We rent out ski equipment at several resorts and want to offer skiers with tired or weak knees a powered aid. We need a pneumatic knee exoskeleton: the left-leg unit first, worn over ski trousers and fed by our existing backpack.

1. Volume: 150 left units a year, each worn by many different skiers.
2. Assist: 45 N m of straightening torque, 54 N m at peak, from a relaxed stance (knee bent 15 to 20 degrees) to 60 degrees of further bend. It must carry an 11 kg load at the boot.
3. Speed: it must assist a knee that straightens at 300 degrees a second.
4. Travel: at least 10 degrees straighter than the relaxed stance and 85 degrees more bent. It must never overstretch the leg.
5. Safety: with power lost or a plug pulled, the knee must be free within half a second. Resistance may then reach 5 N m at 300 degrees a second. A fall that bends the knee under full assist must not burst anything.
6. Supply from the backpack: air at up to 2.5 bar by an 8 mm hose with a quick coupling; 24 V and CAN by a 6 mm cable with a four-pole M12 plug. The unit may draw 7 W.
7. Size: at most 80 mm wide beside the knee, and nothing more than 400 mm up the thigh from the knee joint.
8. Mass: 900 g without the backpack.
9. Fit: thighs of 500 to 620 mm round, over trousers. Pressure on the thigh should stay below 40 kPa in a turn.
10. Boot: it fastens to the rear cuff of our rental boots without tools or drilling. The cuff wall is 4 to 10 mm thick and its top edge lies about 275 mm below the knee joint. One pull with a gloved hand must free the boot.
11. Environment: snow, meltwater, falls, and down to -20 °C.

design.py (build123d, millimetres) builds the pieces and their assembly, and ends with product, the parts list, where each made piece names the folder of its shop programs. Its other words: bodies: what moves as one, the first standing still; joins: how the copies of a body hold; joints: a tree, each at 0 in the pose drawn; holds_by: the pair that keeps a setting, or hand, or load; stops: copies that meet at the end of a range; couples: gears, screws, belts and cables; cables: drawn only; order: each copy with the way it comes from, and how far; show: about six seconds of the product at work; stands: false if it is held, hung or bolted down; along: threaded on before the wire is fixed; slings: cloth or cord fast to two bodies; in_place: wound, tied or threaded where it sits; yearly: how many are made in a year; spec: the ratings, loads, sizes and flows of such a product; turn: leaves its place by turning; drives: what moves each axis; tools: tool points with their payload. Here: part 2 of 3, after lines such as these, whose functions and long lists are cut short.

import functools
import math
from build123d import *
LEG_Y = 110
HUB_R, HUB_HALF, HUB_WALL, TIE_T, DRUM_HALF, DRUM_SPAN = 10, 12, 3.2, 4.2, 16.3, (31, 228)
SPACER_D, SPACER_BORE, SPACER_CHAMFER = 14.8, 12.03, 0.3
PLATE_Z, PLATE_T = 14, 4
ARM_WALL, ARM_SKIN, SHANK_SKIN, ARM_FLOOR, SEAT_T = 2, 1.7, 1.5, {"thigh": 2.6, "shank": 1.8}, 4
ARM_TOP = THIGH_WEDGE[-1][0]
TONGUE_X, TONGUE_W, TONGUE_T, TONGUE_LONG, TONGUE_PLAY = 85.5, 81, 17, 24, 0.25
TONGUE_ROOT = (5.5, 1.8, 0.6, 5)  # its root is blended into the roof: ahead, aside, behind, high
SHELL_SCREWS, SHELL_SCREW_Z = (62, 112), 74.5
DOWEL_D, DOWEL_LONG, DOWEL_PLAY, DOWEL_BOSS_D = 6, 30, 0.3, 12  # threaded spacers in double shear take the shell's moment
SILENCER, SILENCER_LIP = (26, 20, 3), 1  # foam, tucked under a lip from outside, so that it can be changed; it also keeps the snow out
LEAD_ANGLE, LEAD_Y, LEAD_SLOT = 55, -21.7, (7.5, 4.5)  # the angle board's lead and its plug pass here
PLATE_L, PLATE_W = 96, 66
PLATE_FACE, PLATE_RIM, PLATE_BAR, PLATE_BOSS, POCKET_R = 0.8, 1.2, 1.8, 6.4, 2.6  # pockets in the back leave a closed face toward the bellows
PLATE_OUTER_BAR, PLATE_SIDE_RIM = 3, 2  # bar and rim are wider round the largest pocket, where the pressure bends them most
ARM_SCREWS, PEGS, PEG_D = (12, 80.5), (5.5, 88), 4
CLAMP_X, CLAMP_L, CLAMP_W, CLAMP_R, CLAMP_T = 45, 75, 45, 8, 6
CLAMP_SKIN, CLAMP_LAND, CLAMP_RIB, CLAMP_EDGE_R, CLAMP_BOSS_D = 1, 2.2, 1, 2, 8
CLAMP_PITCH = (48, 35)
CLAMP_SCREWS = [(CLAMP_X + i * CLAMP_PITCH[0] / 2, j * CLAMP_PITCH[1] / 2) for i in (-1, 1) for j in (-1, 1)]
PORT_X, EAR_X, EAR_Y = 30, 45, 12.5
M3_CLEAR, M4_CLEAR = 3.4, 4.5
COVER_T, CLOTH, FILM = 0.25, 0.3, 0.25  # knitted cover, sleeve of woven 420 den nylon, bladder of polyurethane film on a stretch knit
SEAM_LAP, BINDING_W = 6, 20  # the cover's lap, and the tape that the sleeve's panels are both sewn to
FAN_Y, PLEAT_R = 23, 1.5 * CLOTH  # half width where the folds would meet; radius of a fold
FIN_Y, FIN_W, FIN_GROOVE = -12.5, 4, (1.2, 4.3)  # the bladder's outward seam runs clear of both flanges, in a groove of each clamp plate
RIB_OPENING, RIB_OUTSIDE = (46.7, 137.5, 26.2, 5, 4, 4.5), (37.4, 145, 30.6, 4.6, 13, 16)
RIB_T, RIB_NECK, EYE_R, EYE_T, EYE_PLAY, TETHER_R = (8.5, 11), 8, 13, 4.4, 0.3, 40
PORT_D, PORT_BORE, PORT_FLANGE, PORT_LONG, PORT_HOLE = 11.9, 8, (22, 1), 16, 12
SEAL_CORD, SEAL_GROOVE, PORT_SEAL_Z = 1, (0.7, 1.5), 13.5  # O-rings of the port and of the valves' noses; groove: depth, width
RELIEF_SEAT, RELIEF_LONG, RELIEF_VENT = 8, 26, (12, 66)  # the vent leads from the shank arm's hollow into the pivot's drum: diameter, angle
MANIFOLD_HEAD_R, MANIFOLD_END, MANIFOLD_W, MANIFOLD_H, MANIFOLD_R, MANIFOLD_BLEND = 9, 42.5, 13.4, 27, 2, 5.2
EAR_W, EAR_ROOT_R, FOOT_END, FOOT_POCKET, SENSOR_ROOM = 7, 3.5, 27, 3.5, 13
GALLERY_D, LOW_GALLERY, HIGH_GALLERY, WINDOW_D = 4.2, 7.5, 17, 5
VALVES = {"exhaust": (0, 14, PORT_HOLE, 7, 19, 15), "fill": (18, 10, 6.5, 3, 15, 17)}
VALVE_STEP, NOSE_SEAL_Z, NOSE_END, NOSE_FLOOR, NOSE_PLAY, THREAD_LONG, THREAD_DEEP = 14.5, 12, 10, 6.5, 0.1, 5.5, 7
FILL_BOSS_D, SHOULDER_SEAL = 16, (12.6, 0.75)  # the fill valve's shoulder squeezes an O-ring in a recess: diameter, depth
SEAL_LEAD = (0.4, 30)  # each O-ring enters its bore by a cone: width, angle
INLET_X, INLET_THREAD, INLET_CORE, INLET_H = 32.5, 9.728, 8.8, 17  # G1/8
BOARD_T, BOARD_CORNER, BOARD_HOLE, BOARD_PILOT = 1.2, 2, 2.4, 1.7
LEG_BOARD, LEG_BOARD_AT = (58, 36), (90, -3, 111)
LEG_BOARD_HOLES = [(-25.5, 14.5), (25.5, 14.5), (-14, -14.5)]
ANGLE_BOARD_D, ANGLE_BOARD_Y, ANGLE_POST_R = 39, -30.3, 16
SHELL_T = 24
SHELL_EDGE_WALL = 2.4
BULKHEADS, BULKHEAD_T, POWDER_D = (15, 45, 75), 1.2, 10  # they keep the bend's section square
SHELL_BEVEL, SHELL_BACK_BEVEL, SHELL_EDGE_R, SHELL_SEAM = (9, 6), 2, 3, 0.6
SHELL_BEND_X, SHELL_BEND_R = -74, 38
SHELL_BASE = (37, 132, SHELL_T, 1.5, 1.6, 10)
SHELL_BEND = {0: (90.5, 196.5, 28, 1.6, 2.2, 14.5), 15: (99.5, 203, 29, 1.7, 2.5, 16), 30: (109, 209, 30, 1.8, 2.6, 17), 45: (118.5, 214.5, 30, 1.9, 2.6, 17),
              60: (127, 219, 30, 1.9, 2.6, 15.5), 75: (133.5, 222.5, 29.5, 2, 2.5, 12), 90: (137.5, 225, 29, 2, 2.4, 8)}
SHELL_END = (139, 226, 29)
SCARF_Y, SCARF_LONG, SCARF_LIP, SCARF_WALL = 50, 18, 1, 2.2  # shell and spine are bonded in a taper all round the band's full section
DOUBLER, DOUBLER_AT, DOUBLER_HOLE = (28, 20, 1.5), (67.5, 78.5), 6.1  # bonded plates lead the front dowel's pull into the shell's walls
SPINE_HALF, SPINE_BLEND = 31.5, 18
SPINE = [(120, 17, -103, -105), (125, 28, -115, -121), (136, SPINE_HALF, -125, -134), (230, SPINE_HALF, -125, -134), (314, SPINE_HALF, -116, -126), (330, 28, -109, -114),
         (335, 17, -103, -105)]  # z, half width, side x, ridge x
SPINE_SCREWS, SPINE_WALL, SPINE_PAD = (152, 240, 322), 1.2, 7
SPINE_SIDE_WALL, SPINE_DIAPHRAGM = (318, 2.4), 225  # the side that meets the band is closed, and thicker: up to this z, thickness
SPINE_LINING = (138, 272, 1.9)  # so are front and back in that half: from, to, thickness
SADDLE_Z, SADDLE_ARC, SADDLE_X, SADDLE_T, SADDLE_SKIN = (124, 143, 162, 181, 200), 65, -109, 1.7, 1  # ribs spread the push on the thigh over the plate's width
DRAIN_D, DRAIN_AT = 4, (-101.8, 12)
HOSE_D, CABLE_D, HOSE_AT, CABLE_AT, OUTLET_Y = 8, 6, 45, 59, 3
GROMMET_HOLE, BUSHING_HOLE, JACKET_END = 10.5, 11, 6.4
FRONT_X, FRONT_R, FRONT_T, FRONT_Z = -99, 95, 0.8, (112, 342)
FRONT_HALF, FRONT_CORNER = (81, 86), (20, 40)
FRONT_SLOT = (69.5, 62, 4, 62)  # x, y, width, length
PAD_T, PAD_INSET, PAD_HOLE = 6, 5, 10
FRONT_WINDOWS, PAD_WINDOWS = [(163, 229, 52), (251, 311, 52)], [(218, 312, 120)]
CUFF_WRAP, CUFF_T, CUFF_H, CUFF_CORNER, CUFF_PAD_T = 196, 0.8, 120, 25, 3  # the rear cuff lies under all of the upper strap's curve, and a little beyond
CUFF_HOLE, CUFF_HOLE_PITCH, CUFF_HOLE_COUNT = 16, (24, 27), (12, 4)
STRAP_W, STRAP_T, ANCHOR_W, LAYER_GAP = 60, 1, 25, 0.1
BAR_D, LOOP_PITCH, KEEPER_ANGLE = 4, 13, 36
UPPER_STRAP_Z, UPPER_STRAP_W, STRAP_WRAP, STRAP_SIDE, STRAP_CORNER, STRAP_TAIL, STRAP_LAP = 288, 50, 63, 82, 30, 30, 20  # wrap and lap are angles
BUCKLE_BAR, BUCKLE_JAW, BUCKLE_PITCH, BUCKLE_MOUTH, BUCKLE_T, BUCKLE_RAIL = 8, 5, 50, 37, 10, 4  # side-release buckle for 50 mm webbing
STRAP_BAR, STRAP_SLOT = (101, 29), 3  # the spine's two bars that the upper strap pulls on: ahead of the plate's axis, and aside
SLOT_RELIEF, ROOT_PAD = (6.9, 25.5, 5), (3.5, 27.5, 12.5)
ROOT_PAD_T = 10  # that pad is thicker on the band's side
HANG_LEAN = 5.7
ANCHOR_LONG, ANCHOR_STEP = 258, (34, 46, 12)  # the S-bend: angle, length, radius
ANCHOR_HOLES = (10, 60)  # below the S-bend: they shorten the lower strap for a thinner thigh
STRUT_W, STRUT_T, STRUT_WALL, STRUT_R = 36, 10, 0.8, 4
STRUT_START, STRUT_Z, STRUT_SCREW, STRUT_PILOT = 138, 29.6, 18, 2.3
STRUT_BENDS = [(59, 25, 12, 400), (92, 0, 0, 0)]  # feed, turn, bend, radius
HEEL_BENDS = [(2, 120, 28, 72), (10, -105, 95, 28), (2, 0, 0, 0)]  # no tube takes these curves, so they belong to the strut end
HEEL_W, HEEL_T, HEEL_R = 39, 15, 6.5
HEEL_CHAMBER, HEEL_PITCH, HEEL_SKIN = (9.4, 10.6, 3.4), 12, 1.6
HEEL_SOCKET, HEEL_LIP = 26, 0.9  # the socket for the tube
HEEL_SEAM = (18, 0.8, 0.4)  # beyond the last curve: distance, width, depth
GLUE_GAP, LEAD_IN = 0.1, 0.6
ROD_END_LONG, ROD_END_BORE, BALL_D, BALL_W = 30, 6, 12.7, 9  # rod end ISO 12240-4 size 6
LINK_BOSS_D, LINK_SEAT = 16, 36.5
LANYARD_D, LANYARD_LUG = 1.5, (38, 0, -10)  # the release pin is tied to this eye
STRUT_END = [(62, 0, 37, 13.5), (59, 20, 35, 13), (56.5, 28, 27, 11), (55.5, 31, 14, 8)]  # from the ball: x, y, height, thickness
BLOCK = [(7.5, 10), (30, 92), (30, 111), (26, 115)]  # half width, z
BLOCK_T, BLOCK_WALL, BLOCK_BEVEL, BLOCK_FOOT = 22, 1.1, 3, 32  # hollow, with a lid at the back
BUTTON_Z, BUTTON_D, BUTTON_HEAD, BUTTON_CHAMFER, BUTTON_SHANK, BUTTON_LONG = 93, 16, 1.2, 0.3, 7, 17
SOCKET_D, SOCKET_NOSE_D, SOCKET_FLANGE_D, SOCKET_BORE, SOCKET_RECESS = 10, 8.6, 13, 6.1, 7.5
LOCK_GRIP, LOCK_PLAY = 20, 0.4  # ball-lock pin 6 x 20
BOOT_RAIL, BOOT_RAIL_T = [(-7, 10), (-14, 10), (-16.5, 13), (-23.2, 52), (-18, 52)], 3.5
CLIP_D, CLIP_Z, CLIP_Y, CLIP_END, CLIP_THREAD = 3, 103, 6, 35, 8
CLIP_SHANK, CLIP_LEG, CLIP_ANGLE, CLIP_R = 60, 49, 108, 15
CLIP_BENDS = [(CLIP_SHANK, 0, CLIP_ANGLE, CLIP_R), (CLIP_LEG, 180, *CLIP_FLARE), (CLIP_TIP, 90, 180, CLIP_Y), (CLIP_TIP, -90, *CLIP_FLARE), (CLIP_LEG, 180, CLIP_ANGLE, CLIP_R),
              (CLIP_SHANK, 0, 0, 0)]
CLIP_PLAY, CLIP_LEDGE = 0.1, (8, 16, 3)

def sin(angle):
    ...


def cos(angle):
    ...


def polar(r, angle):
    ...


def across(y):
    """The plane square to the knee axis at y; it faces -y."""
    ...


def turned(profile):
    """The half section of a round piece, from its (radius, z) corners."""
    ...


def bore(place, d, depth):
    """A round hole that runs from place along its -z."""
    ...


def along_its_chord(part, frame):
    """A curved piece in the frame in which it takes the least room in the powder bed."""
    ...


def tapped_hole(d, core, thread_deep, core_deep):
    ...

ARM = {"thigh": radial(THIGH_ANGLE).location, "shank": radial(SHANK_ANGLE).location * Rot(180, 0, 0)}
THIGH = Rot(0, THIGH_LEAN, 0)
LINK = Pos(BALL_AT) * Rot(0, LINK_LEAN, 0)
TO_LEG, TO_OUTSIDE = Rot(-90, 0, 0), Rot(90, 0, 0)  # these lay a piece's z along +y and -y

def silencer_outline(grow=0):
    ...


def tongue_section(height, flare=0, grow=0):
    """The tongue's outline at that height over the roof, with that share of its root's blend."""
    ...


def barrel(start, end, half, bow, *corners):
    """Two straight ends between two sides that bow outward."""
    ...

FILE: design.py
def make_constraint_rib():
    """A deep ring round the sleeve's waist, on two arms that turn on the pin's spacers. The gusset is whipped to its inner and its outer bar, along their middle 40 mm,
    with 0.8 mm braided polyester twine that also passes through the seam tapes."""
    y0, root = HUB_HALF + EYE_PLAY, RIB_OUTSIDE[0]
    with BuildPart() as rib:
        with BuildSketch():
            add(barrel(*RIB_OUTSIDE))
            add(barrel(*RIB_OPENING), mode=Mode.SUBTRACT)
        extrude(amount=max(RIB_T), both=True)
        with BuildSketch(Plane.XZ):
            Polygon((root, -RIB_T[0] / 2), (RIB_OUTSIDE[1], -RIB_T[1] / 2), (RIB_OUTSIDE[1], RIB_T[1] / 2), (root, RIB_T[0] / 2), align=None)
        extrude(amount=PLATE_W, both=True, mode=Mode.INTERSECT)
        fillet([edge for face in rib.faces() for wire in face.inner_wires() for edge in wire.edges()], 2)
        with BuildSketch(across(y0), across(-y0 - EYE_T)):
            Circle(EYE_R)
            Polygon((0, 1 - EYE_R), (root - 9, -RIB_NECK / 2), (root + 2, -RIB_NECK / 2), (root + 2, RIB_NECK / 2), (root - 9, RIB_NECK / 2), (0, EYE_R - 1), align=None)
            Circle((SPACER_D + EYE_PLAY) / 2, mode=Mode.SUBTRACT)
        extrude(amount=-EYE_T)
        with Locations((TETHER_R, 0)):
            Hole(1)
    return rib.part


EAR_SCREWS = [(EAR_X, EAR_Y), (EAR_X, -EAR_Y)]
PLATE_TAPS = [*EAR_SCREWS, *[(x, 0) for x in ARM_SCREWS]]


def plate_outline(inset):
    with BuildSketch() as outline:
        with Locations((PLATE_L - PLATE_W / 2, 0)):
            Circle(PLATE_W / 2 - inset)
        with Locations((inset, 0)):
            Rectangle(PLATE_L - PLATE_W / 2 - inset, PLATE_W - 2 * inset, align=(Align.MIN, Align.CENTER))
        fillet(outline.vertices().group_by(Axis.X)[0], 2)
    return outline.sketch


def plate_pockets():
    """All of the plate's back but a rim, three bars, two spines and the bosses of its holes."""
    with BuildSketch() as pockets:
        add(plate_outline(PLATE_RIM))
        with Locations([(x, 0) for x in (CLAMP_SCREWS[0][0], EAR_X, CLAMP_SCREWS[-1][0])]):
            Rectangle(PLATE_BAR, PLATE_W, mode=Mode.SUBTRACT)
        with Locations((CLAMP_SCREWS[-1][0], 0)):
            Rectangle(PLATE_OUTER_BAR, CLAMP_PITCH[1], mode=Mode.SUBTRACT)
        with Locations([(EAR_X, side * (PLATE_W - PLATE_SIDE_RIM) / 2) for side in (1, -1)]):
            Rectangle(PLATE_L - EAR_X, PLATE_SIDE_RIM, align=(Align.MIN, Align.CENTER), mode=Mode.SUBTRACT)
        with Locations((CLAMP_SCREWS[0][0] - 15, 0), (CLAMP_SCREWS[-1][0] + 15, 0)):
            Rectangle(30, PLATE_BOSS, mode=Mode.SUBTRACT)
        with Locations([*CLAMP_SCREWS, *EAR_SCREWS]):
            Circle(PLATE_BOSS / 2, mode=Mode.SUBTRACT)
        with Locations((PORT_X, 0)):
            Circle(PORT_HOLE / 2 + PLATE_BAR, mode=Mode.SUBTRACT)
    return [offset(offset(face, -POCKET_R, mode=Mode.PRIVATE), POCKET_R, mode=Mode.PRIVATE).face() for face in pockets.faces()]


def make_pressure_plate():
    with BuildPart() as plate:
        extrude(plate_outline(0), amount=PLATE_T)
        with BuildSketch(Plane.XY.offset(PLATE_FACE)):
            add(plate_pockets())
        extrude(amount=PLATE_T, mode=Mode.SUBTRACT)
        for places, d in (([(PORT_X, 0)], PORT_HOLE), (CLAMP_SCREWS, M3_CLEAR), ([(x, 0) for x in PEGS], PEG_D), (PLATE_TAPS, 3)):
            with Locations(places):
                Hole(d / 2)
    return plate.part


def make_clamp_plate():
    """Closed and rounded toward the bladder; on the other side an unbroken land presses the sleeve's end on the pressure plate."""
    grooves = [(CLAMP_X, side * FIN_Y) for side in (1, -1)]
    with BuildPart() as plate:
        with BuildSketch():
            with Locations((CLAMP_X, 0)):
                RectangleRounded(CLAMP_L, CLAMP_W, CLAMP_R)
        extrude(amount=CLAMP_T)
        fillet(plate.edges().group_by(Axis.Z)[0], CLAMP_EDGE_R)
        with BuildSketch(Plane.XY.offset(CLAMP_SKIN)):
            with Locations((CLAMP_X, 0)):
                RectangleRounded(CLAMP_L - 2 * CLAMP_LAND, CLAMP_W - 2 * CLAMP_LAND, CLAMP_R - CLAMP_LAND)
                Rectangle(CLAMP_L, CLAMP_RIB, mode=Mode.SUBTRACT)
            with Locations(grooves):
                Rectangle(CLAMP_L, FIN_GROOVE[0] + 2 * CLAMP_RIB, mode=Mode.SUBTRACT)
            with Locations(CLAMP_SCREWS):
                Circle(CLAMP_BOSS_D / 2, mode=Mode.SUBTRACT)
            with Locations((PORT_X, 0)):
                Circle(PORT_HOLE / 2 + CLAMP_RIB, mode=Mode.SUBTRACT)
        extrude(amount=CLAMP_T, mode=Mode.SUBTRACT)
        with Locations(grooves):
            Box(PLATE_L, FIN_GROOVE[0], 2 * FIN_GROOVE[1], mode=Mode.SUBTRACT)
        # the sleeve's tapes lie in two shallow steps
        with Locations([(CLAMP_X, side * FAN_Y, CLAMP_T) for side in (1, -1)]):
            Box(PLATE_L, BINDING_W, 2 * CLOTH, mode=Mode.SUBTRACT)
        with Locations([(x, y, CLAMP_T - CLOTH) for x, y in CLAMP_SCREWS]):
            CounterBoreHole(M3_CLEAR / 2, 2, 4, CLAMP_T - CLOTH - CLAMP_SKIN)
        with Locations((PORT_X, 0)):
            Hole(PORT_HOLE / 2)
    return plate.part


PORT_PROFILE = [(PORT_D / 2 - 0.5, PORT_LONG), (PORT_D / 2, PORT_LONG - 0.5), (PORT_D / 2, 0), (PORT_FLANGE[0] / 2, 0), (PORT_FLANGE[0] / 2, -PORT_FLANGE[1])]


def seal_groove(d, z):
    """The room of an O-ring round a stem of that diameter."""
    return ring(d - 2 * SEAL_GROOVE[0], d + 2, z - SEAL_GROOVE[1] / 2, z + SEAL_GROOVE[1] / 2)


def make_air_port():
    with BuildPart() as port:
        revolve(turned([(PORT_BORE / 2, PORT_LONG), *PORT_PROFILE, (PORT_BORE / 2, -PORT_FLANGE[1])]), Axis.Z)
        add(seal_groove(PORT_D, PORT_SEAL_Z), mode=Mode.SUBTRACT)
    return port.part


def manifold_outline(foot):
    """A round head over the air port, a boss round the fill valve and a bar behind it; the foot is shorter, and has two ears."""
    fill_x = VALVES["fill"][0]
    with BuildSketch() as outline:
        Circle(MANIFOLD_HEAD_R)
        if foot:
            Rectangle(FOOT_END, FILL_BOSS_D, align=(Align.MIN, Align.CENTER))
            with Locations((EAR_X - PORT_X, 0)):
                SlotCenterToCenter(2 * EAR_Y, EAR_W, rotation=90)
            fillet([v for v in outline.vertices() if abs(abs(v.Y) - FILL_BOSS_D / 2) < 0.01 and abs(v.X - EAR_X + PORT_X) < EAR_W / 2 + 0.01], EAR_ROOT_R)
        else:
            Rectangle(MANIFOLD_END, MANIFOLD_W, align=(Align.MIN, Align.CENTER))
            with Locations((fill_x / 2, 0)):
                SlotCenterToCenter(fill_x, FILL_BOSS_D)
            fillet([v for v in outline.vertices() if fill_x + 1 < v.X < FOOT_END], MANIFOLD_BLEND)
            fillet(outline.vertices().group_by(Axis.X)[-1], MANIFOLD_R)
        fillet([v for v in outline.vertices() if 1 < v.X < MANIFOLD_HEAD_R - 2], MANIFOLD_BLEND)
    return outline.sketch


# M5 ports at the galleries' ends: place of the mouth, depth of the drill, depth of the thread
MANIFOLD_PORTS = {"plug": (Pos(MANIFOLD_END, 0, HIGH_GALLERY) * Rot(0, 90, 0), MANIFOLD_END - VALVES["fill"][0], 8),
                  "sensor": (Pos(FOOT_END, 0, LOW_GALLERY) * Rot(0, 90, 0), FOOT_END, 5.5)}
EXHAUST_WINDOWS = [Rot(0, 0, angle) * Pos(MANIFOLD_HEAD_R, 0, HIGH_GALLERY) * Rot(0, 90, 0) for angle in (90, 180, 270)]


def make_manifold():
    """Inlet, high gallery, fill valve, low gallery, bellows; the exhaust valve stands straight over the air port and blows out through three windows."""
    with BuildPart() as block:
        extrude(manifold_outline(False), amount=MANIFOLD_H)
        with Locations((FOOT_END, 0, 0)):
            Box(MANIFOLD_END, MANIFOLD_W, SENSOR_ROOM, align=(Align.MIN, Align.CENTER, Align.MIN), mode=Mode.SUBTRACT)
        extrude(manifold_outline(True), amount=SEAT_T)
        with Locations([(x - PORT_X, y) for x, y in EAR_SCREWS]):
            Hole(M3_CLEAR / 2)
        for x, d, nose, *_ in VALVES.values():
            floor = NOSE_FLOOR if x else 0
            with Locations((x, 0, MANIFOLD_H)):
                tapped_hole(d, d - 1, THREAD_DEEP, MANIFOLD_H - VALVE_STEP)
            with Locations((x, 0, VALVE_STEP)):
                CounterSinkHole(nose / 2, nose / 2 + SEAL_LEAD[0], VALVE_STEP - floor, 2 * SEAL_LEAD[1])
        with Locations((VALVES["fill"][0], 0, MANIFOLD_H)):
            Hole(SHOULDER_SEAL[0] / 2, SHOULDER_SEAL[1])
        with Locations(Rot(180, 0, 0)):
            CounterSinkHole(PORT_HOLE / 2, PORT_HOLE / 2 + SEAL_LEAD[0], LOW_GALLERY, 2 * SEAL_LEAD[1])
            with Locations((VALVES["fill"][0], 0)):
                Hole(SHOULDER_SEAL[0] / 2, FOOT_POCKET)
        with Locations((INLET_X, 0, MANIFOLD_H)):
            tapped_hole(INLET_THREAD, INLET_CORE, THREAD_DEEP, MANIFOLD_H - VALVE_STEP)
        add([bore(place, WINDOW_D, MANIFOLD_HEAD_R) for place in EXHAUST_WINDOWS], mode=Mode.SUBTRACT)
        for place, depth, thread in MANIFOLD_PORTS.values():
            with Locations(place):
                tapped_hole(5, GALLERY_D, thread, depth)
    return block.part


# ================================================================ boards
def make_leg_board():
    with BuildPart() as board:
        with BuildSketch():
            RectangleRounded(*LEG_BOARD, BOARD_CORNER)
        extrude(amount=BOARD_T)
        with Locations(LEG_BOARD_HOLES):
            Hole(BOARD_HOLE / 2)
    return board.part


def make_angle_board():
    with BuildPart() as board:
        with BuildSketch():
            Circle(ANGLE_BOARD_D / 2)
        extrude(amount=BOARD_T)
        with PolarLocations(ANGLE_POST_R, 2):
            Hole(BOARD_HOLE / 2)
    return board.part


# ================================================================ thigh shell, plate and straps
ARM_IN_THIGH = THIGH.inverse() * ARM["thigh"]
SHELL_FRAME = Rot(-34, -45, 47)  # z runs from one end of the shell to the other
FRONT_AXIS = Pos(FRONT_X + FRONT_R, LEG_Y)


def band(plane, low, high, thickness, *inside):
    """The shell's section from edge to edge, bevelled on its outer face; with walls and gussets, the room inside it."""
    wall, back_wall, corner, edge = (*inside, SHELL_EDGE_WALL) if inside else (0, 0, SHELL_BACK_BEVEL, 0)
    a, b, y, y_back = low + edge, high - edge, SHELL_T / 2 - wall, thickness - SHELL_T / 2 - back_wall
    wide, deep, along = SHELL_BEVEL[0] - 0.5 * wall, SHELL_BEVEL[1] - 0.2 * wall, 1.4 * corner if inside else corner
    with BuildSketch(plane) as section:
        Polygon((a + wide, -y), (b - wide, -y), (b, deep - y), (b, y_back - corner), (b - along, y_back), (a + along, y_back), (a, y_back - corner), (a, deep - y), align=None)
        if not inside:
            fillet(section.vertices().sort_by(Axis.Y)[:4], SHELL_EDGE_R)
    return section.sketch


def bend_plane(angle, beyond=0):
    """Square to the shell's path, at that angle round its bend."""
    return Plane((SHELL_BEND_X - SHELL_BEND_R * sin(angle), SHELL_BEND_R * (1 - cos(angle)), 0), (0, 0, 1), (-cos(angle), sin(angle), 0)).offset(beyond)


def band_end(y, inset=0):
    """The band's last section at that y, or what lies that far inside it."""
    section = band(bend_plane(90, y - SHELL_BEND_R), *SHELL_END)
    return Face(section.wire().offset_2d(-inset)) if inset else section.face()


def scarf(grow):
    """The taper in which shell and spine meet."""
    return Solid.make_loft([band_end(y, inset - grow).outer_wire() for y, inset in ((SCARF_Y, SCARF_LIP), (SCARF_Y + SCARF_LONG, SCARF_WALL))], ruled=True)


def shell_body(hollow):
    """The band from the arm round to the thigh's front."""
    sizes = slice(None if hollow else 3)
    with BuildPart() as body:
        bend = [band(bend_plane(angle), *row[sizes]) for angle, row in SHELL_BEND.items()]
        loft([band(Plane(ARM_IN_THIGH * Pos(0, 0, ARM_TOP)), *SHELL_BASE[sizes]), bend[0]], ruled=True)
        loft(bend)
        if hollow:
            (low, high, thickness), wall = SHELL_END, SCARF_LIP + SCARF_WALL
            rim = wall - SHELL_EDGE_WALL
            loft([bend[-1], *[band(bend_plane(90, y - SHELL_BEND_R), low + rim, high - rim, thickness, wall, wall, 1.2) for y in (SCARF_Y - 2, SCARF_Y + SCARF_LONG)]], ruled=True)
        else:
            loft([bend[-1], band_end(SCARF_Y)], ruled=True)
            add(scarf(-GLUE_GAP))
    return body.part


def spine_body(wall):
    with BuildPart() as body:
        for k, (z, half, side, ridge) in enumerate(SPINE):
            with BuildSketch(Plane.XY.offset(z + wall * ((k < 2) - (k > len(SPINE) - 3)))) as section:
                half, side, ridge, back = half - wall, side + wall, ridge + wall, FRONT_X + 12 + wall
                Polygon((back, LEG_Y - half), (back, LEG_Y + half), (side, LEG_Y + half), (ridge, LEG_Y), (side, LEG_Y - half), align=None)
                fillet(section.vertices().sort_by(Axis.X)[:3], 4 - wall)
        loft(ruled=True)
    return body.part


def outlet(distance):
    """The place of a grommet in the shell's upper edge, z outward."""
    start = (ARM_IN_THIGH * Pos(SHELL_BASE[1], OUTLET_Y, ARM_TOP)).position
    along = (Vector(SHELL_BEND_X, OUTLET_Y, SHELL_BEND[0][1]) - start).normalized()
    return Plane(start + along * distance, along, Vector(0, 1, 0).cross(along)).location


def walk(path):
    """Each leg of a strap as (start of the flat, its end, centre of the bend, heading); path: (flat, angle, radius), left turns positive."""
    at, heading, legs = Vector(0, 0), 0, []
    for flat, angle, radius in path:
        end = at + Vector(polar(flat, heading))
        centre = end + Vector(polar(radius, heading + math.copysign(90, angle)))
        legs.append((at, end, centre, heading))
        at, heading = centre + (end - centre).rotate(Axis.Z, angle), heading + angle
    return legs


def strap_section(path):
    edges, ends = [], []
    for side in (-90, 90):
        for (start, end, centre, heading), (_, angle, _) in zip(walk(path), path):
            out = Vector(polar(STRAP_T / 2, heading + side))
            edges.append(Edge.make_line(start + out, end + out))
            if angle:
                edges.append(Edge.make_three_point_arc(*[centre + (end + out - centre).rotate(Axis.Z, angle * k / 2) for k in range(3)]))
        ends.append((Vector(polar(STRAP_T / 2, side)), end + out))
    return Face(Wire(edges + [Edge.make_line(a, b) for a, b in zip(*ends)]))


LAYER = STRAP_T + LAYER_GAP
FOLD_LEAN, FOLD_EASE = 15, 5


def fold(bar, lean, ease=FOLD_EASE):
    """Webbing laid round a bar and back on itself: the radius there, the length of the slanted flat, and how far from the bar the layers meet."""
    r = (bar + LAYER) / 2
    flat = (2 * r - LAYER - (r + ease) * (1 - cos(lean))) / sin(lean)
    return r, flat, (r + ease) * sin(lean) + flat * cos(lean)


FOLD_R, FOLD_FLAT, FOLD_RUN = fold(BAR_D, FOLD_LEAN)
KEEPER_PITCH = (2 * FOLD_R + LAYER) / sin(KEEPER_ANGLE)


def sewn_end(length, bar=BAR_D, lean=FOLD_LEAN):
    r, flat, meet = fold(bar, lean)
    return [(length - meet, -lean, FOLD_EASE), (flat, 180 + lean, r)]


def ladder_end(before, corner, lean=50):
    """Round the buckle's bar and back under its jaw, where the strap's own pull jams the tail."""
    jaw = (BUCKLE_JAW + LAYER) / 2
    r, flat, meet = fold(BUCKLE_BAR, lean, jaw)
    return [(before, 180 + lean, r), (flat, -lean, jaw), (before - meet, corner, STRAP_CORNER + LAYER), (STRAP_TAIL, 0, 0)]


def buckled_end(before, between, tail):
    """Through the keeper, round the loop's bar, and back through the keeper."""
    flat, near, far = KEEPER_PITCH * cos(KEEPER_ANGLE), FOLD_R, FOLD_R + LAYER
    return [(before, KEEPER_ANGLE, far), (flat, -2 * KEEPER_ANGLE, near), (flat, KEEPER_ANGLE, far), (between, 180 + FOLD_LEAN, FOLD_R), (FOLD_FLAT, -FOLD_LEAN, FOLD_EASE),
            (between - FOLD_RUN, -KEEPER_ANGLE, near), (flat, 2 * KEEPER_ANGLE, far), (flat, -KEEPER_ANGLE, near), (tail, 0, 0)]


def round_the_thigh(ease=2, sewn=20):
    """From its sewn end at the buckle round the rear cuff, over the front plate, through the spine, and back to the buckle's ladder lock."""
    front, bar, reach = FRONT_R + STRAP_T / 2 + 0.05, (BAR_D + STRAP_T) / 2 + 0.02, math.hypot(*STRAP_BAR)
    lift = math.degrees(math.atan2(STRAP_BAR[1], STRAP_BAR[0]) + math.acos((front - bar) / reach))
    span = math.sqrt(reach ** 2 - (front - bar) ** 2)
    rear, corner = front * sin(STRAP_WRAP) + ease * cos(STRAP_WRAP) + STRAP_CORNER * (1 - sin(STRAP_WRAP)), STRAP_WRAP - 90
    return [(ease, STRAP_LAP, rear + LAYER), *sewn_end(sewn, BUCKLE_BAR, 30), (sewn, -180, rear), (STRAP_SIDE, corner, STRAP_CORNER), (ease, lift - STRAP_WRAP, front),
            (span, -lift, bar), (2 * STRAP_BAR[1], -lift, bar), (span, lift - STRAP_WRAP, front), (ease, corner, STRAP_CORNER), *ladder_end(STRAP_SIDE - sewn - BUCKLE_PITCH, -corner)]


UPPER_STRAP = round_the_thigh()
BUCKLE_LEG, CUFF_LEG, FRONT_LEG, JAW_LEG = 2, 3, 5, -3
CUFF_OUT = UPPER_STRAP[CUFF_LEG][2] - LAYER / 2


def on_strap(leg):
    """The centre of one of the upper strap's bends, with x forward."""
    return Pos(walk(UPPER_STRAP)[leg][2]) * Rot(0, 0, STRAP_LAP)


LOWER_STRAP = buckled_end(110, 129, 36)
ANCHOR_RISE = 2 * ANCHOR_STEP[2] * sin(ANCHOR_STEP[0]) + ANCHOR_STEP[1] * cos(ANCHOR_STEP[0])
ANCHOR_STRAP = [*sewn_end(45 + FOLD_RUN), (ANCHOR_LONG - ANCHOR_RISE - 10, -ANCHOR_STEP[0], ANCHOR_STEP[2]), (ANCHOR_STEP[1], ANCHOR_STEP[0], ANCHOR_STEP[2]), (20, 0, 0)]
ANCHOR_EYE = Pos((walk(ANCHOR_STRAP)[-1][0] + walk(ANCHOR_STRAP)[-1][1]) / 2 - Vector(0, STRAP_T / 2)) * TO_OUTSIDE
DOWELS = [ARM["thigh"] * Pos(x, -SHELL_T / 2, SHELL_SCREW_Z) * TO_LEG for x in SHELL_SCREWS]
DOWEL_SEAT = DOWEL_LONG + 0.4
ANCHOR_SEAT = DOWELS[1] * Pos(0, 0, DOWEL_SEAT)
ON_THE_LOOP = Pos(LOOP_PITCH, 0) * Rot(0, 180, 0) * Pos(-walk(ANCHOR_STRAP)[1][2])
PLUMB = Rot(0, HANG_LEAN, 0) * Plane((0, 0, 0), (0, 0, 1), (1, 0, 0)).location
HANG = Pos((ANCHOR_SEAT * Pos(0, 0, STRAP_T)).position - (PLUMB * ON_THE_LOOP * ANCHOR_EYE).position) * PLUMB
SPINE_SEATS = [Pos(FRONT_X, LEG_Y, z) * Rot(0, 90, 0) for z in SPINE_SCREWS]


def bulkhead(angle):
    """A wall across the shell's bend, with three holes for the powder."""
    low, high, thickness, *_ = SHELL_BEND[angle]
    with BuildSketch(bend_plane(angle, 0.5)) as wall:
        with Locations(((low + high) / 2, (thickness - SHELL_T) / 2)):
            Rectangle(6 * SHELL_T, thickness + 4)
            with GridLocations(24, 0, 3, 1):
                Circle(POWDER_D / 2, mode=Mode.SUBTRACT)
    return Solid.extrude(wall.face(), bend_plane(angle).z_dir * BULKHEAD_T)


DOUBLERS = [ARM["thigh"] * Pos(DOUBLER_AT[0], y, DOUBLER_AT[1]) * TO_OUTSIDE for y in (-TONGUE_T / 2 - TONGUE_PLAY, TONGUE_T / 2 + TONGUE_PLAY + DOUBLER[2])]


def doubler_outline(grow=0):
    with BuildSketch() as outline:
        RectangleRounded(DOUBLER[0] + 2 * grow, DOUBLER[1] + 2 * grow, 3 + grow)
    return outline.sketch


def make_dowel_plate():
    with BuildPart() as plate:
        extrude(doubler_outline(), amount=DOUBLER[2])
        with Locations((SHELL_SCREWS[0] - DOUBLER_AT[0], SHELL_SCREW_Z - DOUBLER_AT[1])):
            Hole(DOUBLER_HOLE / 2)
    return plate.part


def make_thigh_shell():
    room = shell_body(True) - [bulkhead(angle) for angle in BULKHEADS]
    with BuildPart() as shell:
        add(shell_body(False))
        chamfer(shell.faces().sort_by_distance((ARM_IN_THIGH * Pos(TONGUE_X, 0, ARM_TOP)).position)[0].edges(), SHELL_SEAM)
        add(room, mode=Mode.SUBTRACT)
        # socket for the arm's tongue; its mouth clears the blend at the tongue's root
        with BuildSketch(Plane(ARM_IN_THIGH * Pos(0, 0, ARM_TOP))):
            with Locations((TONGUE_X, 0)):
                RectangleRounded(TONGUE_W + 4, SHELL_T - 1, TONGUE_T / 2 + 2)
        extrude(amount=TONGUE_LONG)
        extrude(tongue_section(0, 0, TONGUE_PLAY).moved(ARM_IN_THIGH), amount=TONGUE_LONG + 1, mode=Mode.SUBTRACT)
        loft([tongue_section(height, flare, TONGUE_PLAY).moved(ARM_IN_THIGH) for height, flare in ((0, 1), (0.7 * TONGUE_ROOT[-1], 0))], mode=Mode.SUBTRACT)
        # bosses of the dowels, on the leg's side
        for place in DOWELS:
            add(Solid.make_cone(DOWEL_BOSS_D / 2 + 2, DOWEL_BOSS_D / 2, DOWEL_SEAT - SHELL_T + 0.5, Plane(THIGH.inverse() * place).offset(SHELL_T - 0.5)))
            add(bore(THIGH.inverse() * place * Pos(0, 0, DOWEL_SEAT), DOWEL_D + DOWEL_PLAY, DOWEL_SEAT), mode=Mode.SUBTRACT)
        for place in DOUBLERS:
            extrude(doubler_outline(TONGUE_PLAY).moved(THIGH.inverse() * place), amount=DOUBLER[2], mode=Mode.SUBTRACT)
        for distance, d in ((HOSE_AT, GROMMET_HOLE), (CABLE_AT, BUSHING_HOLE)):
            add([bore(outlet(distance) * Pos(0, 0, 1), d, 5), bore(outlet(distance) * Pos(0, 0, -SHELL_EDGE_WALL), d + 2, 12)], mode=Mode.SUBTRACT)
    return along_its_chord(shell.part, SHELL_FRAME)


def thigh_round(radius):
    return Solid.make_cylinder(radius, FRONT_Z[1], Plane(FRONT_AXIS))


def spine_room(wall):
    return spine_body(wall) - thigh_round(FRONT_R + wall)


def spine_stub():
    """The end of the band that belongs to the spine: a socket for the shell, blended into the spine's side."""
    side, (_, high, thickness), face = LEG_Y - SPINE_HALF, SHELL_END, SHELL_BEND_X - SHELL_BEND_R - SHELL_T / 2
    with BuildPart() as stub:
        extrude(band_end(SCARF_Y), amount=side + SPINE_SIDE_WALL[1] - SCARF_Y, dir=(0, 1, 0))
        with BuildSketch(Plane.YZ.offset(face + SHELL_BEVEL[1] + 1.5)):
            with Locations((side + 1, high - 1)):
                Rectangle(SPINE_BLEND + 1, SPINE_BLEND + 1, align=(Align.MAX, Align.MIN))
            with Locations((side - SPINE_BLEND, high + SPINE_BLEND)):
                Circle(SPINE_BLEND - 0.1, mode=Mode.SUBTRACT)
        extrude(amount=thickness - SHELL_BEVEL[1] - SHELL_BACK_BEVEL - 2)
    return stub.part

def make_thigh_spine():
    """A closed beam whose back follows the front plate; the upper strap runs through it, and what water comes in with it runs out at the foot."""
    bar_x, side, slot_half = FRONT_AXIS.position.X - STRAP_BAR[0], LEG_Y - SPINE_HALF, UPPER_STRAP_W / 2 + 2
    relief, root = ((bar_x - ahead, UPPER_STRAP_Z - below) for ahead, below, _ in (SLOT_RELIEF, ROOT_PAD))
    with BuildSketch(across(side + SPINE_SIDE_WALL[1])) as side_wall:
        with Locations((FRONT_X, 0)):
            Rectangle(4 * SHELL_T, SPINE_SIDE_WALL[0], align=(Align.CENTER, Align.MIN))
    with BuildSketch(Plane.XY.offset(SPINE_DIAPHRAGM)) as diaphragm:
        with Locations((SADDLE_X - 6, LEG_Y)):
            Rectangle(2 * SHELL_T, 4 * SPINE_HALF)
            SlotOverall(SPINE_HALF, POWDER_D + 2, rotation=90, mode=Mode.SUBTRACT)
    with BuildSketch(across(side + SPINE_PAD), across(LEG_Y + SPINE_HALF)) as pads:  # round the ends of the strap's slots
        with Locations((bar_x - BAR_D, UPPER_STRAP_Z + slot_half)):
            Circle(10)
        with Locations(root):
            Circle(ROOT_PAD[-1])
    with BuildSketch(across(side + ROOT_PAD_T)) as root_pad:
        with Locations(root):
            Circle(ROOT_PAD[-1])
    with BuildSketch(Plane.XY.offset(UPPER_STRAP_Z - slot_half)) as backs:  # a thick wall backs each of the strap's bars
        with Locations([(bar_x, LEG_Y + way * (STRAP_BAR[1] + 0.2)) for way in (1, -1)]):
            Rectangle(SHELL_T / 2, BAR_D, align=(Align.MIN, Align.CENTER))
    walls = [extrude(sketch.sketch, amount=amount)
             for sketch, amount in ((side_wall, SPINE_SIDE_WALL[1]), (diaphragm, -SPINE_WALL), (pads, SPINE_PAD), (root_pad, ROOT_PAD_T), (backs, 2 * slot_half))]
    lining = Solid.make_box(4 * SHELL_T, SPINE_HALF - 6, SPINE_LINING[1] - SPINE_LINING[0], Plane((FRONT_X - 2 * SHELL_T, side, SPINE_LINING[0])))
    room = spine_room(SPINE_WALL) - (lining - spine_room(SPINE_LINING[2])) - walls
    tip, shoulder = Vector(polar(FRONT_R, 180 - math.degrees(SADDLE_ARC / FRONT_R))), Vector(SADDLE_X - FRONT_AXIS.position.X, SPINE_HALF)
    with BuildPart() as spine:
        add(spine_body(0))
        add(room, mode=Mode.SUBTRACT)
        add(spine_stub())
        with BuildSketch(Plane.YZ.offset(FRONT_X + 8)):
            with Locations([(LEG_Y, z) for z in SPINE_SCREWS]):
                Circle(4.6)
        extrude(amount=-18)
        # the saddle: its ribs lie behind the band on one side, and under a skin on the other
        with BuildSketch(*[Plane(FRONT_AXIS).offset(z) for z in SADDLE_Z]):
            Polygon(tip * 0.98, tip * 1.04, shoulder, (shoulder.X, 0), (tip.X, 0), align=None)
            mirror(about=Plane.XZ)
        extrude(amount=SADDLE_T)
        with BuildSketch(Plane(FRONT_AXIS).offset(SADDLE_Z[0])):
            Polygon(tip * 0.98, tip * 1.04, shoulder, (tip.X, SPINE_HALF), align=None)
            with Locations((0.3 * SADDLE_SKIN, -1.15 * SADDLE_SKIN)):
                Polygon(tip * 0.9, tip * 1.04, shoulder, (tip.X + 9, SPINE_HALF), align=None, mode=Mode.SUBTRACT)
        extrude(amount=SADDLE_Z[-1] + SADDLE_T - SADDLE_Z[0])
        add(scarf(0), mode=Mode.SUBTRACT)
        extrude(band_end(SCARF_Y + SCARF_LONG, SCARF_WALL), amount=side - SCARF_Y - SCARF_LONG, dir=(0, 1, 0), mode=Mode.SUBTRACT)
        # slots and round bars for the upper strap
        with BuildSketch(across(LEG_Y)):
            with Locations((bar_x - STRAP_SLOT / 2 - 1, UPPER_STRAP_Z + 1)):
                SlotOverall(2 * slot_half, STRAP_SLOT + 2, rotation=90)
        extrude(amount=SPINE_HALF + 1, both=True, mode=Mode.SUBTRACT)
        with BuildSketch(Plane.XY.offset(UPPER_STRAP_Z)):
            with Locations([(bar_x, LEG_Y + way * STRAP_BAR[1]) for way in (1, -1)]):
                Circle(BAR_D / 2)
        extrude(amount=slot_half + 4, both=True)
        with BuildSketch(across(LEG_Y)):
            with Locations(relief):
                Circle(SLOT_RELIEF[-1])
        extrude(amount=SPINE_HALF + 1, both=True, mode=Mode.SUBTRACT)
        add(thigh_round(FRONT_R), mode=Mode.SUBTRACT)
        for seat in SPINE_SEATS:
            add(bore(seat * Pos(0, 0, 1), 5, 9.5), mode=Mode.SUBTRACT)
        for way in (1, -1):
            add(bore(Pos(DRAIN_AT[0], LEG_Y + way * DRAIN_AT[1], SPINE_DIAPHRAGM + 1), DRAIN_D, SPINE_DIAPHRAGM), mode=Mode.SUBTRACT)
    return spine.part


def front_blank(inset, hole, windows):
    """The front plate or its pad laid flat: x runs round the thigh, y up it."""
    (low, high), length = [half - inset for half in FRONT_HALF], FRONT_Z[1] - FRONT_Z[0]
    with BuildSketch() as blank:
        Polygon((-low, inset), (low, inset), (high, length - inset), (-high, length - inset), align=None)
        fillet(blank.vertices().group_by(Axis.Y)[0], FRONT_CORNER[0] - inset)
        fillet(blank.vertices().group_by(Axis.Y)[-1], FRONT_CORNER[1] - inset)
        with Locations([(0, z - FRONT_Z[0]) for z in SPINE_SCREWS]):
            Circle(hole / 2, mode=Mode.SUBTRACT)
        for start, end, width in windows:
            with Locations((0, (start + end) / 2 - FRONT_Z[0])):
                RectangleRounded(width, end - start, width / 4, mode=Mode.SUBTRACT)
        with Locations(FRONT_SLOT[:2]):
            SlotOverall(FRONT_SLOT[3], FRONT_SLOT[2] + inset, rotation=90, mode=Mode.SUBTRACT)
    return blank.sketch.face()


def rolled(blank, radius, thickness):
    """The blank bent round the z axis, with its outside at radius and its middle toward -x."""
    middle = radius - thickness / 2

    def seen(wire):
        return Wire([Edge.make_spline([(0, middle * math.sin(p.X / middle), p.Y) for p in (edge @ (k / 12) for k in range(13))], periodic=False) for edge in wire.edges()])

    form = Face.extrude(Edge.make_three_point_arc((0, -middle, -10), (-middle, 0, -10), (0, middle, -10)), (0, 0, FRONT_Z[1]))
    outline = Solid.extrude(Face(seen(blank.outer_wire()), [seen(wire) for wire in blank.inner_wires()]), (-radius - 1, 0, 0))
    with BuildPart() as part:
        thicken(form.intersect(outline).faces()[0], amount=thickness / 2, both=True)
    return part.part


def make_front_plate():
    return rolled(front_blank(0, M4_CLEAR, FRONT_WINDOWS), FRONT_R, FRONT_T)


def make_thigh_pad():
    return rolled(front_blank(PAD_INSET, PAD_HOLE, PAD_WINDOWS), FRONT_R - FRONT_T, PAD_T)


def cuff_blank(radius, inset, vented):
    """The rear cuff or its pad laid flat, for that radius of its middle."""
    with BuildSketch() as blank:
        with Locations((0, CUFF_H / 2)):
            RectangleRounded(math.radians(CUFF_WRAP) * radius - 2 * inset, CUFF_H - 2 * inset, CUFF_CORNER - inset)
            if vented:
                with GridLocations(*CUFF_HOLE_PITCH, *CUFF_HOLE_COUNT):
                    Circle(CUFF_HOLE / 2, mode=Mode.SUBTRACT)
    return blank.sketch.face()


CUFF_LAYERS = {"shell": (CUFF_OUT, CUFF_T, 1, True), "pad": (CUFF_OUT - CUFF_T, CUFF_PAD_T, 0, False)}  # outside radius, thickness, inset, vented


def cuff_layer(radius, thickness, *more):
    middle = radius - thickness / 2
    half = split(cuff_blank(middle, *more), Plane.YZ).face().moved(Pos(-math.radians(CUFF_WRAP / 4) * middle, 0))
    with BuildPart() as layer:
        add(rolled(half, radius, thickness).rotate(Axis.Z, -CUFF_WRAP / 4))
        mirror(about=Plane.XZ)
    return layer.part


def make_rear_cuff():
    """Its curve makes the thin shell stiff along the thigh, so that it spreads the strap's pull over its whole height: 26 kPa at the rated torque."""
    return cuff_layer(*CUFF_LAYERS["shell"])


def make_rear_pad():
    return cuff_layer(*CUFF_LAYERS["pad"])


def make_upper_strap():
    with BuildPart() as strap:
        extrude(strap_section(UPPER_STRAP), amount=UPPER_STRAP_W / 2, both=True)
    return strap.part


def make_lower_strap():
    with BuildPart() as strap:
        extrude(strap_section(LOWER_STRAP), amount=STRAP_W / 2, both=True)
    return strap.part


def make_anchor_strap():
    with BuildPart() as strap:
        extrude(strap_section(ANCHOR_STRAP), amount=ANCHOR_W / 2, both=True)
        with Locations(ANCHOR_EYE):
            Hole(M4_CLEAR / 2, 2 * STRAP_T)
        with Locations([Pos(walk(ANCHOR_STRAP)[2][1] + Vector(below, -STRAP_T / 2)) * TO_OUTSIDE for below in ANCHOR_HOLES]):
            Hole(M4_CLEAR / 2, 2 * STRAP_T)
    return strap.part


# ================================================================ strut and boot coupling
def bent_legs(start, bends):
    """Each leg of a bent bar as (place of its start, feed, axis of the bend, angle), and the place of its end. z heads along the bar; the first bend goes toward x until a turn."""
    place, toward, legs = start, 0, []
    for feed, turn, angle, radius in bends:
        toward, end = toward + turn, place * Pos(0, 0, feed)
        pivot = end * Rot(0, 0, toward) * Pos(radius, 0, 0)
        legs.append((place, feed, Axis(pivot.position, Plane(pivot).y_dir), angle))
        place = pivot * Rot(0, angle, 0) * Pos(-radius, 0, 0) * Rot(0, 0, -toward)
    return legs, place


def bent_bar(section, start, bends):
    with BuildPart() as bar:
        for place, feed, axis, angle in bent_legs(start, bends)[0]:
            extrude(section.moved(place), amount=feed, dir=Plane(place).z_dir)
            if angle:
                revolve(section.moved(place * Pos(0, 0, feed)), axis, angle)
    return bar.part


STRUT_PLACE = ARM["shank"] * Plane((STRUT_START, 0, STRUT_Z), (0, -1, 0), (1, 0, 0)).location
STRUT_TIP = LINK.inverse() * bent_legs(STRUT_PLACE, STRUT_BENDS)[1]
HEEL_TIP = bent_legs(STRUT_TIP, HEEL_BENDS)[1]
HEEL_FRAME = Rot(17, 37, -45)  # y runs from the socket to the tip
CLIP_START = Plane((CLIP_END, -CLIP_Y, CLIP_Z), (0, 0, -1), (-1, 0, 0)).location


def make_strut():
    with BuildSketch() as section:
        RectangleRounded(STRUT_T, STRUT_W, STRUT_R)
        RectangleRounded(STRUT_T - 2 * STRUT_WALL, STRUT_W - 2 * STRUT_WALL, STRUT_R - STRUT_WALL, mode=Mode.SUBTRACT)
    with BuildPart() as strut:
        add(bent_bar(section.face(), Location(), STRUT_BENDS))
        with Locations(Pos(STRUT_T / 2, 0, STRUT_SCREW) * Rot(0, 90, 0)):
            Hole(STRUT_PILOT / 2, 2 * STRUT_WALL)
    return strut.part


def heel_section(wall=0):
    with BuildSketch() as section:
        RectangleRounded(HEEL_T - 2 * wall, HEEL_W - 2 * wall, HEEL_R - wall)
    return section.sketch


def tube_section(grow, depth):
    """The strut's outline, grown by that much, at that depth behind its tip."""
    with BuildSketch(Plane(STRUT_TIP).offset(-depth)) as section:
        RectangleRounded(STRUT_T + 2 * grow, STRUT_W + 2 * grow, STRUT_R + grow)
    return section.sketch


def strut_end_tip(wall):
    """The rounded fitting behind the boot; with wall, what lies that far inside it."""
    root, seam, beyond = [heel_section(slim + wall * share).moved(HEEL_TIP * Pos(0, 0, along)) for along, slim, share in ((0, 0, 1.8), (HEEL_SEAM[0], 0.6, 1.5), (HEEL_SEAM[0] + 8, 0.8, 1.35))]
    with BuildPart() as tip:
        add([seam, beyond])
        for x, y, height, thickness in STRUT_END[:3 if wall else None]:
            with BuildSketch(Plane((x, y - wall, 0), (-1, 0, 0), (0, 1, 0))):
                RectangleRounded(thickness - 2.2 * wall, height - 2.4 * wall, min(HEEL_R - 1, thickness / 2 - 0.5) - 1.1 * wall)
        loft()
        loft([root, seam])
    return tip.part


def make_strut_end():
    """It takes the tube in a socket and curls round the heel in three chambers. Built round the rod end's ball, with x along the link."""
    with BuildSketch() as chambers:
        with GridLocations(0, HEEL_PITCH, 1, 3):
            RectangleRounded(*HEEL_CHAMBER)
    with BuildSketch(Plane(HEEL_TIP).offset(HEEL_SEAM[0])) as seam:
        Rectangle(2 * HEEL_T, 2 * HEEL_W)
        add(heel_section(0.6 + HEEL_SEAM[2]), mode=Mode.SUBTRACT)
    with BuildPart() as end:
        add([bent_bar(heel_section(), STRUT_TIP, HEEL_BENDS), strut_end_tip(0)])
        loft([heel_section().moved(STRUT_TIP), tube_section(HEEL_LIP + GLUE_GAP, HEEL_SOCKET)])
        extrude(tube_section(GLUE_GAP, 0), amount=-HEEL_SOCKET, mode=Mode.SUBTRACT)
        loft([tube_section(0, HEEL_SOCKET - LEAD_IN), tube_section(LEAD_IN, HEEL_SOCKET)], mode=Mode.SUBTRACT)
        add([bent_bar(chamber, STRUT_TIP, HEEL_BENDS) for chamber in chambers.faces()], mode=Mode.SUBTRACT)
        add(strut_end_tip(HEEL_SKIN) - bore(Rot(0, -90, 0), LINK_BOSS_D - 1, 2 * LINK_SEAT), mode=Mode.SUBTRACT)
        extrude(seam.sketch, amount=HEEL_SEAM[1], mode=Mode.SUBTRACT)
        # boss of the rod end, and the lanyard's eye under it
        revolve(Face(Wire.make_polygon([(ROD_END_LONG, 0, 0), (ROD_END_LONG, 0, 6.5), (ROD_END_LONG + 5, 0, LINK_BOSS_D / 2), (STRUT_END[0][0], 0, LINK_BOSS_D / 2), (STRUT_END[0][0], 0, 0)])), Axis.X)
        with Locations(LANYARD_LUG):
            Cylinder(3.8, 3, rotation=(90, 0, 0))
            Cylinder(LANYARD_D, 3, rotation=(90, 0, 0), mode=Mode.SUBTRACT)
        with Locations(Pos(STRUT_END[0][0] + 10, 0, 0) * Rot(0, 90, 0)):
            CounterBoreHole(3.2, 5.6, STRUT_END[0][0] + 10 - LINK_SEAT, 2 * ROD_END_LONG)
    return along_its_chord(end.part, HEEL_FRAME)


def block_outline(inset=0, above=0):
    with BuildSketch(Plane.XZ) as outline:
        Polygon(*BLOCK, *[(-x, z) for x, z in reversed(BLOCK)], align=None)
        if inset:
            offset(amount=-inset)
        split(bisect_by=Plane.XZ.offset(-above), keep=Keep.BOTTOM)
    return outline.sketch


def make_boot_block():
    with BuildPart() as block:
        extrude(block_outline(), amount=BLOCK_T / 2, both=True)
        chamfer(block.faces().sort_by(Axis.Y)[0].edges(), BLOCK_BEVEL)
        with Locations((0, BLOCK_T / 2, BLOCK_FOOT - 3)):
            Box(2 * BLOCK[1][0], 2 * BLOCK_WALL, BLOCK[-1][1], align=(Align.CENTER, Align.CENTER, Align.MIN), mode=Mode.SUBTRACT)
        hollow = extrude(block_outline(BLOCK_WALL + 0.6, BLOCK_FOOT), amount=BLOCK_T / 2 - BLOCK_WALL, both=True, mode=Mode.PRIVATE)
        add(hollow.chamfer(BLOCK_BEVEL - 1, None, hollow.faces().sort_by(Axis.Y)[0].edges()), mode=Mode.SUBTRACT)
        # the foot is hollow round the socket's tube, which a web ties to its sides
        extrude(block_outline(2 * BLOCK_WALL, BLOCK_FOOT / 2) - block_outline(0, BLOCK_FOOT), amount=BLOCK_T / 2 - 2.4, both=True, mode=Mode.SUBTRACT)
        with BuildSketch(Plane.XY.offset(BLOCK_FOOT)):
            Circle(SOCKET_D / 2 + 2)
        extrude(amount=-BLOCK_FOOT / 2)
        extrude(block_outline(BLOCK_WALL, BLOCK_FOOT / 2) - block_outline(0, BLOCK_FOOT), amount=BLOCK_WALL / 2, both=True)
        with BuildSketch(*[across(side * CLIP_Y) for side in (1, -1)]):
            Polygon(*BOOT_RAIL, align=None)
        extrude(amount=BOOT_RAIL_T / 2, both=True)
        with Locations((0, 0, BUTTON_Z)):
            Cylinder(BUTTON_SHANK / 2 + 1.5, BLOCK_T - 2 * BLOCK_WALL, rotation=(90, 0, 0))
        add(bore(Pos(0, -BLOCK_T / 2, BUTTON_Z) * TO_OUTSIDE, BUTTON_D + 2.5, BLOCK_WALL + BUTTON_HEAD / 2))
        with Locations(Pos(0, -BLOCK_T / 2, BUTTON_Z) * TO_OUTSIDE):
            CounterBoreHole(BUTTON_SHANK / 2 + 0.1, BUTTON_D / 2 + 0.15, BUTTON_HEAD / 2, BLOCK_T)
        with Locations((0, 0, BLOCK[0][1])):
            Hole(SOCKET_D / 2 + 0.05, BLOCK_FOOT - BLOCK[0][1])
        # the nuts draw the clip's bends into curved seats, under a ledge
        with Locations((1 - BLOCK[1][0], BLOCK_WALL - BLOCK_T / 2, CLIP_Z + CLIP_D / 2 - CLIP_PLAY)):
            Box(*CLIP_LEDGE, align=Align.MIN)
        with Locations((0, CLIP_Y, CLIP_Z), (0, -CLIP_Y, CLIP_Z)):
            Cylinder(CLIP_D / 2 + CLIP_PLAY, 2 * CLIP_END, rotation=(0, 90, 0), mode=Mode.SUBTRACT)
        with BuildSketch(Plane.YZ.offset(CLIP_END - CLIP_SHANK)):
            with Locations((CLIP_Y, CLIP_Z), (-CLIP_Y, CLIP_Z)):
                Circle(CLIP_D / 2 + CLIP_PLAY / 2)
        revolve(axis=Axis((CLIP_END - CLIP_SHANK, 0, CLIP_Z - CLIP_R), (0, -1, 0)), revolution_arc=45, mode=Mode.SUBTRACT)
    return block.part


def make_block_lid():
    with BuildPart() as lid:
        extrude(block_outline(0, BLOCK_FOOT - 2.8), amount=BLOCK_WALL, dir=(0, 1, 0))
        chamfer(lid.faces().sort_by(Axis.Y)[-1].edges(), BLOCK_WALL / 2)
        extrude(block_outline(BLOCK_WALL + 0.8, BLOCK_FOOT + 0.2), amount=1.5, dir=(0, -1, 0))
        extrude(block_outline(BLOCK_WALL + 2.2, BLOCK_FOOT + 1.6), amount=1.5, dir=(0, -1, 0), mode=Mode.SUBTRACT)
        with Locations(Pos(0, BLOCK_WALL, BUTTON_Z) * TO_LEG):
            Hole(M4_CLEAR / 2)
    return lid.part


BUTTON_PROFILE = [(BUTTON_SHANK / 2 - 0.4, BUTTON_LONG), (BUTTON_SHANK / 2, BUTTON_LONG - 0.4), (BUTTON_SHANK / 2, 0), (BUTTON_D / 2, 0), (BUTTON_D / 2, -BUTTON_HEAD)]
BUTTON_THREAD = (4, 3.3, 10.5, 13.5)


def make_block_button():
    with BuildPart() as button:
        revolve(turned([(0, BUTTON_LONG), *BUTTON_PROFILE, (0, -BUTTON_HEAD)]), Axis.Z)
        chamfer(button.faces().sort_by(Axis.Z)[0].edges(), BUTTON_CHAMFER)
        with Locations((0, 0, BUTTON_LONG)):
            tapped_hole(*BUTTON_THREAD)
    return button.part


SOCKET_PROFILE = [(SOCKET_D / 2 - 0.3, BLOCK_FOOT), (SOCKET_D / 2, BLOCK_FOOT - 0.3), (SOCKET_D / 2, BLOCK[0][1]), (SOCKET_FLANGE_D / 2, BLOCK[0][1]),
                  (SOCKET_FLANGE_D / 2, BLOCK[0][1] - 1.5), (SOCKET_NOSE_D / 2, BLOCK[0][1] - 3), (SOCKET_NOSE_D / 2, BALL_W / 2)]


LOCK_LEDGE = LOCK_GRIP - BALL_W / 2 - LOCK_PLAY


def make_pin_socket():
    """The release pin's balls spring out over the ledge in its bore."""
    with BuildPart() as socket:
        revolve(turned([(0, BLOCK_FOOT), *SOCKET_PROFILE, (0, BALL_W / 2)]), Axis.Z)
        with Locations((0, 0, BLOCK_FOOT)):
            CounterBoreHole(SOCKET_BORE / 2, SOCKET_RECESS / 2, BLOCK_FOOT - LOCK_LEDGE, BLOCK_FOOT)
        chamfer(socket.faces().sort_by(Axis.Z)[0].inner_wires()[0].edges(), 0.4)
    return socket.part


def make_boot_clip():
    """Spring wire, drawn free: on a boot's cuff of 4 to 10 mm it presses with 12 to 50 N. The strut then pushes the block's rails on the boot's back."""
    with BuildSketch() as section:
        Circle(CLIP_D / 2)
    return bent_bar(section.face(), CLIP_START, CLIP_BENDS)


# ================================================================ bought parts
def round_part(profile, hexagon=None):
    """A turned part from its (radius, z) corners; hexagon: (across flats, from, to) is added to it."""
    with BuildPart() as part:
        revolve(turned(profile), Axis.Z)
        if hexagon:
            with BuildSketch(Plane.XY.offset(hexagon[1])):
                RegularPolygon(hexagon[0] / 2, 6, major_radius=False)
                Circle(hexagon[0] / 2 - 1, mode=Mode.SUBTRACT)
            extrude(amount=hexagon[2] - hexagon[1])
    return part.part


def ring(bore_d, d, z0, z1):
    return round_part([(bore_d / 2, z0), (d / 2, z0), (d / 2, z1), (bore_d / 2, z1)])


def button_screw(d, length):
    head, high, key = {3: (5.7, 1.65, 2), 4: (7.6, 2.2, 2.5), 5: (9.5, 2.75, 3), 6: (10.5, 3.3, 4)}[d]
    with BuildPart() as screw:
        with BuildSketch(Plane.XZ):
            with BuildLine():
                Polyline((0.75 * key, high), (0, high), (0, -length), (0.38 * d, -length), (d / 2, 0.12 * d - length), (d / 2, 0), (head / 2, 0), (head / 2, 0.15 * high))
                RadiusArc((head / 2, 0.15 * high), (0.75 * key, high), -0.62 * head)
            make_face()
        revolve(axis=Axis.Z)
        with BuildSketch(Plane.XY.offset(high)):
            RegularPolygon(key / 2, 6, major_radius=False)
        extrude(amount=-0.6 * high, mode=Mode.SUBTRACT)
    return screw.part


def set_screw(d, length):
    with BuildPart() as screw:
        revolve(turned([(0, 0), (d / 2, 0), (d / 2, 0.12 * d - length), (0.38 * d, -length), (0, -length)]), Axis.Z)
        with BuildSketch():
            RegularPolygon(d / 4, 6, major_radius=False)
        extrude(amount=-0.39 * length, mode=Mode.SUBTRACT)
    return screw.part


def tapping_screw(d, length):
    head, high = {2.2: (4.2, 1.8), 2.9: (5.5, 2.4)}[d]
    with BuildPart() as screw:
        revolve(turned([(0, -length), (0.1 * d, -length), (d / 2, 0.8 * d - length), (d / 2, 0), (head / 2, 0), (head / 2, 0.58 * high), (head / 3, high), (0, high)]), Axis.Z)
        with BuildSketch(Plane.XY.offset(high)):
            Rectangle(d, d / 4)
            Rectangle(d / 4, d)
        extrude(amount=-high / 2, mode=Mode.SUBTRACT)
    return screw.part


def make_lock_nut():
    return round_part([(1.5, 0), (2.6, 0), (2.6, 2.4), (2.2, 4), (1.5, 4)], (5.5, 0, 2.4))


def o_ring(inside):
    with BuildPart() as seal:
        Torus((inside + SEAL_CORD) / 2, SEAL_CORD / 2)
    return seal.part


def valve(name):
    """A 2/2 cartridge valve; air passes between its nose and its cross holes."""
    _, d, nose, seat, coil, high = VALVES[name]
    r, neck, end, step, cross = (nose - NOSE_PLAY) / 2, d / 2 - 1.8, NOSE_END - MANIFOLD_H, VALVE_STEP - MANIFOLD_H, HIGH_GALLERY - MANIFOLD_H
    with BuildPart() as part:
        add(round_part([(0, end), (r - 0.3, end), (r, end + 0.3), (r, step - 0.5), (neck, step), (neck, -THREAD_LONG), (d / 2, -THREAD_LONG), (d / 2, 0), (coil / 2, 0),
                        (coil / 2, high - 4), (5.5, high - 4), (5.5, high), (0, high)], (12, high - 4, high)))
        add(seal_groove(2 * r, NOSE_SEAL_Z - MANIFOLD_H), mode=Mode.SUBTRACT)
        for angle in (0, 90) if name == "exhaust" else (0,):
            with Locations(Pos(0, 0, cross) * Rot(0, 0, angle)):
                Cylinder(min(seat, 4.5) / 2, coil, rotation=(0, 90, 0), mode=Mode.SUBTRACT)
        add(bore(Pos(0, 0, cross if name == "fill" else step - 0.5), seat, 8), mode=Mode.SUBTRACT)
    return part.part


def make_relief_valve():
    """A spring-loaded poppet in a flanged body, drawn shut."""
    with BuildPart() as part:
        revolve(turned([(0, RELIEF_LONG), (PORT_D / 2 - 1, RELIEF_LONG), (PORT_D / 2, RELIEF_LONG - 1), *PORT_PROFILE[2:], (RELIEF_SEAT / 2, -PORT_FLANGE[1]), (RELIEF_SEAT / 2, 11), (0, 11)]), Axis.Z)
        for angle in (0, 90):
            with Locations(Pos(0, 0, 16) * Rot(0, 0, angle)):
                Cylinder(2.25, PORT_FLANGE[0], rotation=(0, 90, 0), mode=Mode.SUBTRACT)
    return part.part


def make_inlet_fitting():
    """Round, with a hexagon socket inside it."""
    with BuildPart() as fitting:
        revolve(turned([(2.5, -THREAD_LONG), (INLET_THREAD / 2, -THREAD_LONG), (INLET_THREAD / 2, 0), (6.4, 0), (6.4, INLET_H - 3), (5.2, INLET_H - 3), (5.2, INLET_H - 1.5),
                        (6.4, INLET_H - 1.5), (6.4, INLET_H), (HOSE_D / 2, INLET_H), (HOSE_D / 2, 2), (2.5, 2)]), Axis.Z)
        with BuildSketch(Plane.XY.offset(2)):
            RegularPolygon(2.55, 6, major_radius=False)
        extrude(amount=-5, mode=Mode.SUBTRACT)
    return fitting.part


def make_silencer():
    with BuildPart() as pad:
        extrude(silencer_outline(), amount=SILENCER[2])
    return pad.part


def make_pressure_sensor():
    return round_part([(0, 15), (4.4, 15), (4.4, 0), (2.5, 0), (2.5, -4), (0, -4)], (9, 0, 4))


def make_hose_grommet():
    r, wall = GROMMET_HOLE / 2, SHELL_EDGE_WALL
    return round_part([(HOSE_D / 2, 1.2), (r + 0.55, 1.2), (r + 1.15, 0), (r, 0), (r, -wall), (r + 0.75, -wall), (r, -wall - 1.5), (HOSE_D / 2, -wall - 1.5)])


def make_cable_bushing():
    r, wall = BUSHING_HOLE / 2, SHELL_EDGE_WALL
    return round_part([(CABLE_D / 2, 2.5), (r, 2.5), (r + 0.9, 1.2), (r + 0.9, 0), (r, 0), (r, -wall), (r + 0.5, -wall), (r - 0.8, -JACKET_END), (CABLE_D / 2, -JACKET_END)])


def make_lead_seal():
    with BuildPart() as seal:
        with BuildSketch():
            SlotOverall(*LEAD_SLOT)
            SlotOverall(4, 1.2, mode=Mode.SUBTRACT)
        extrude(amount=4)
    return seal.part
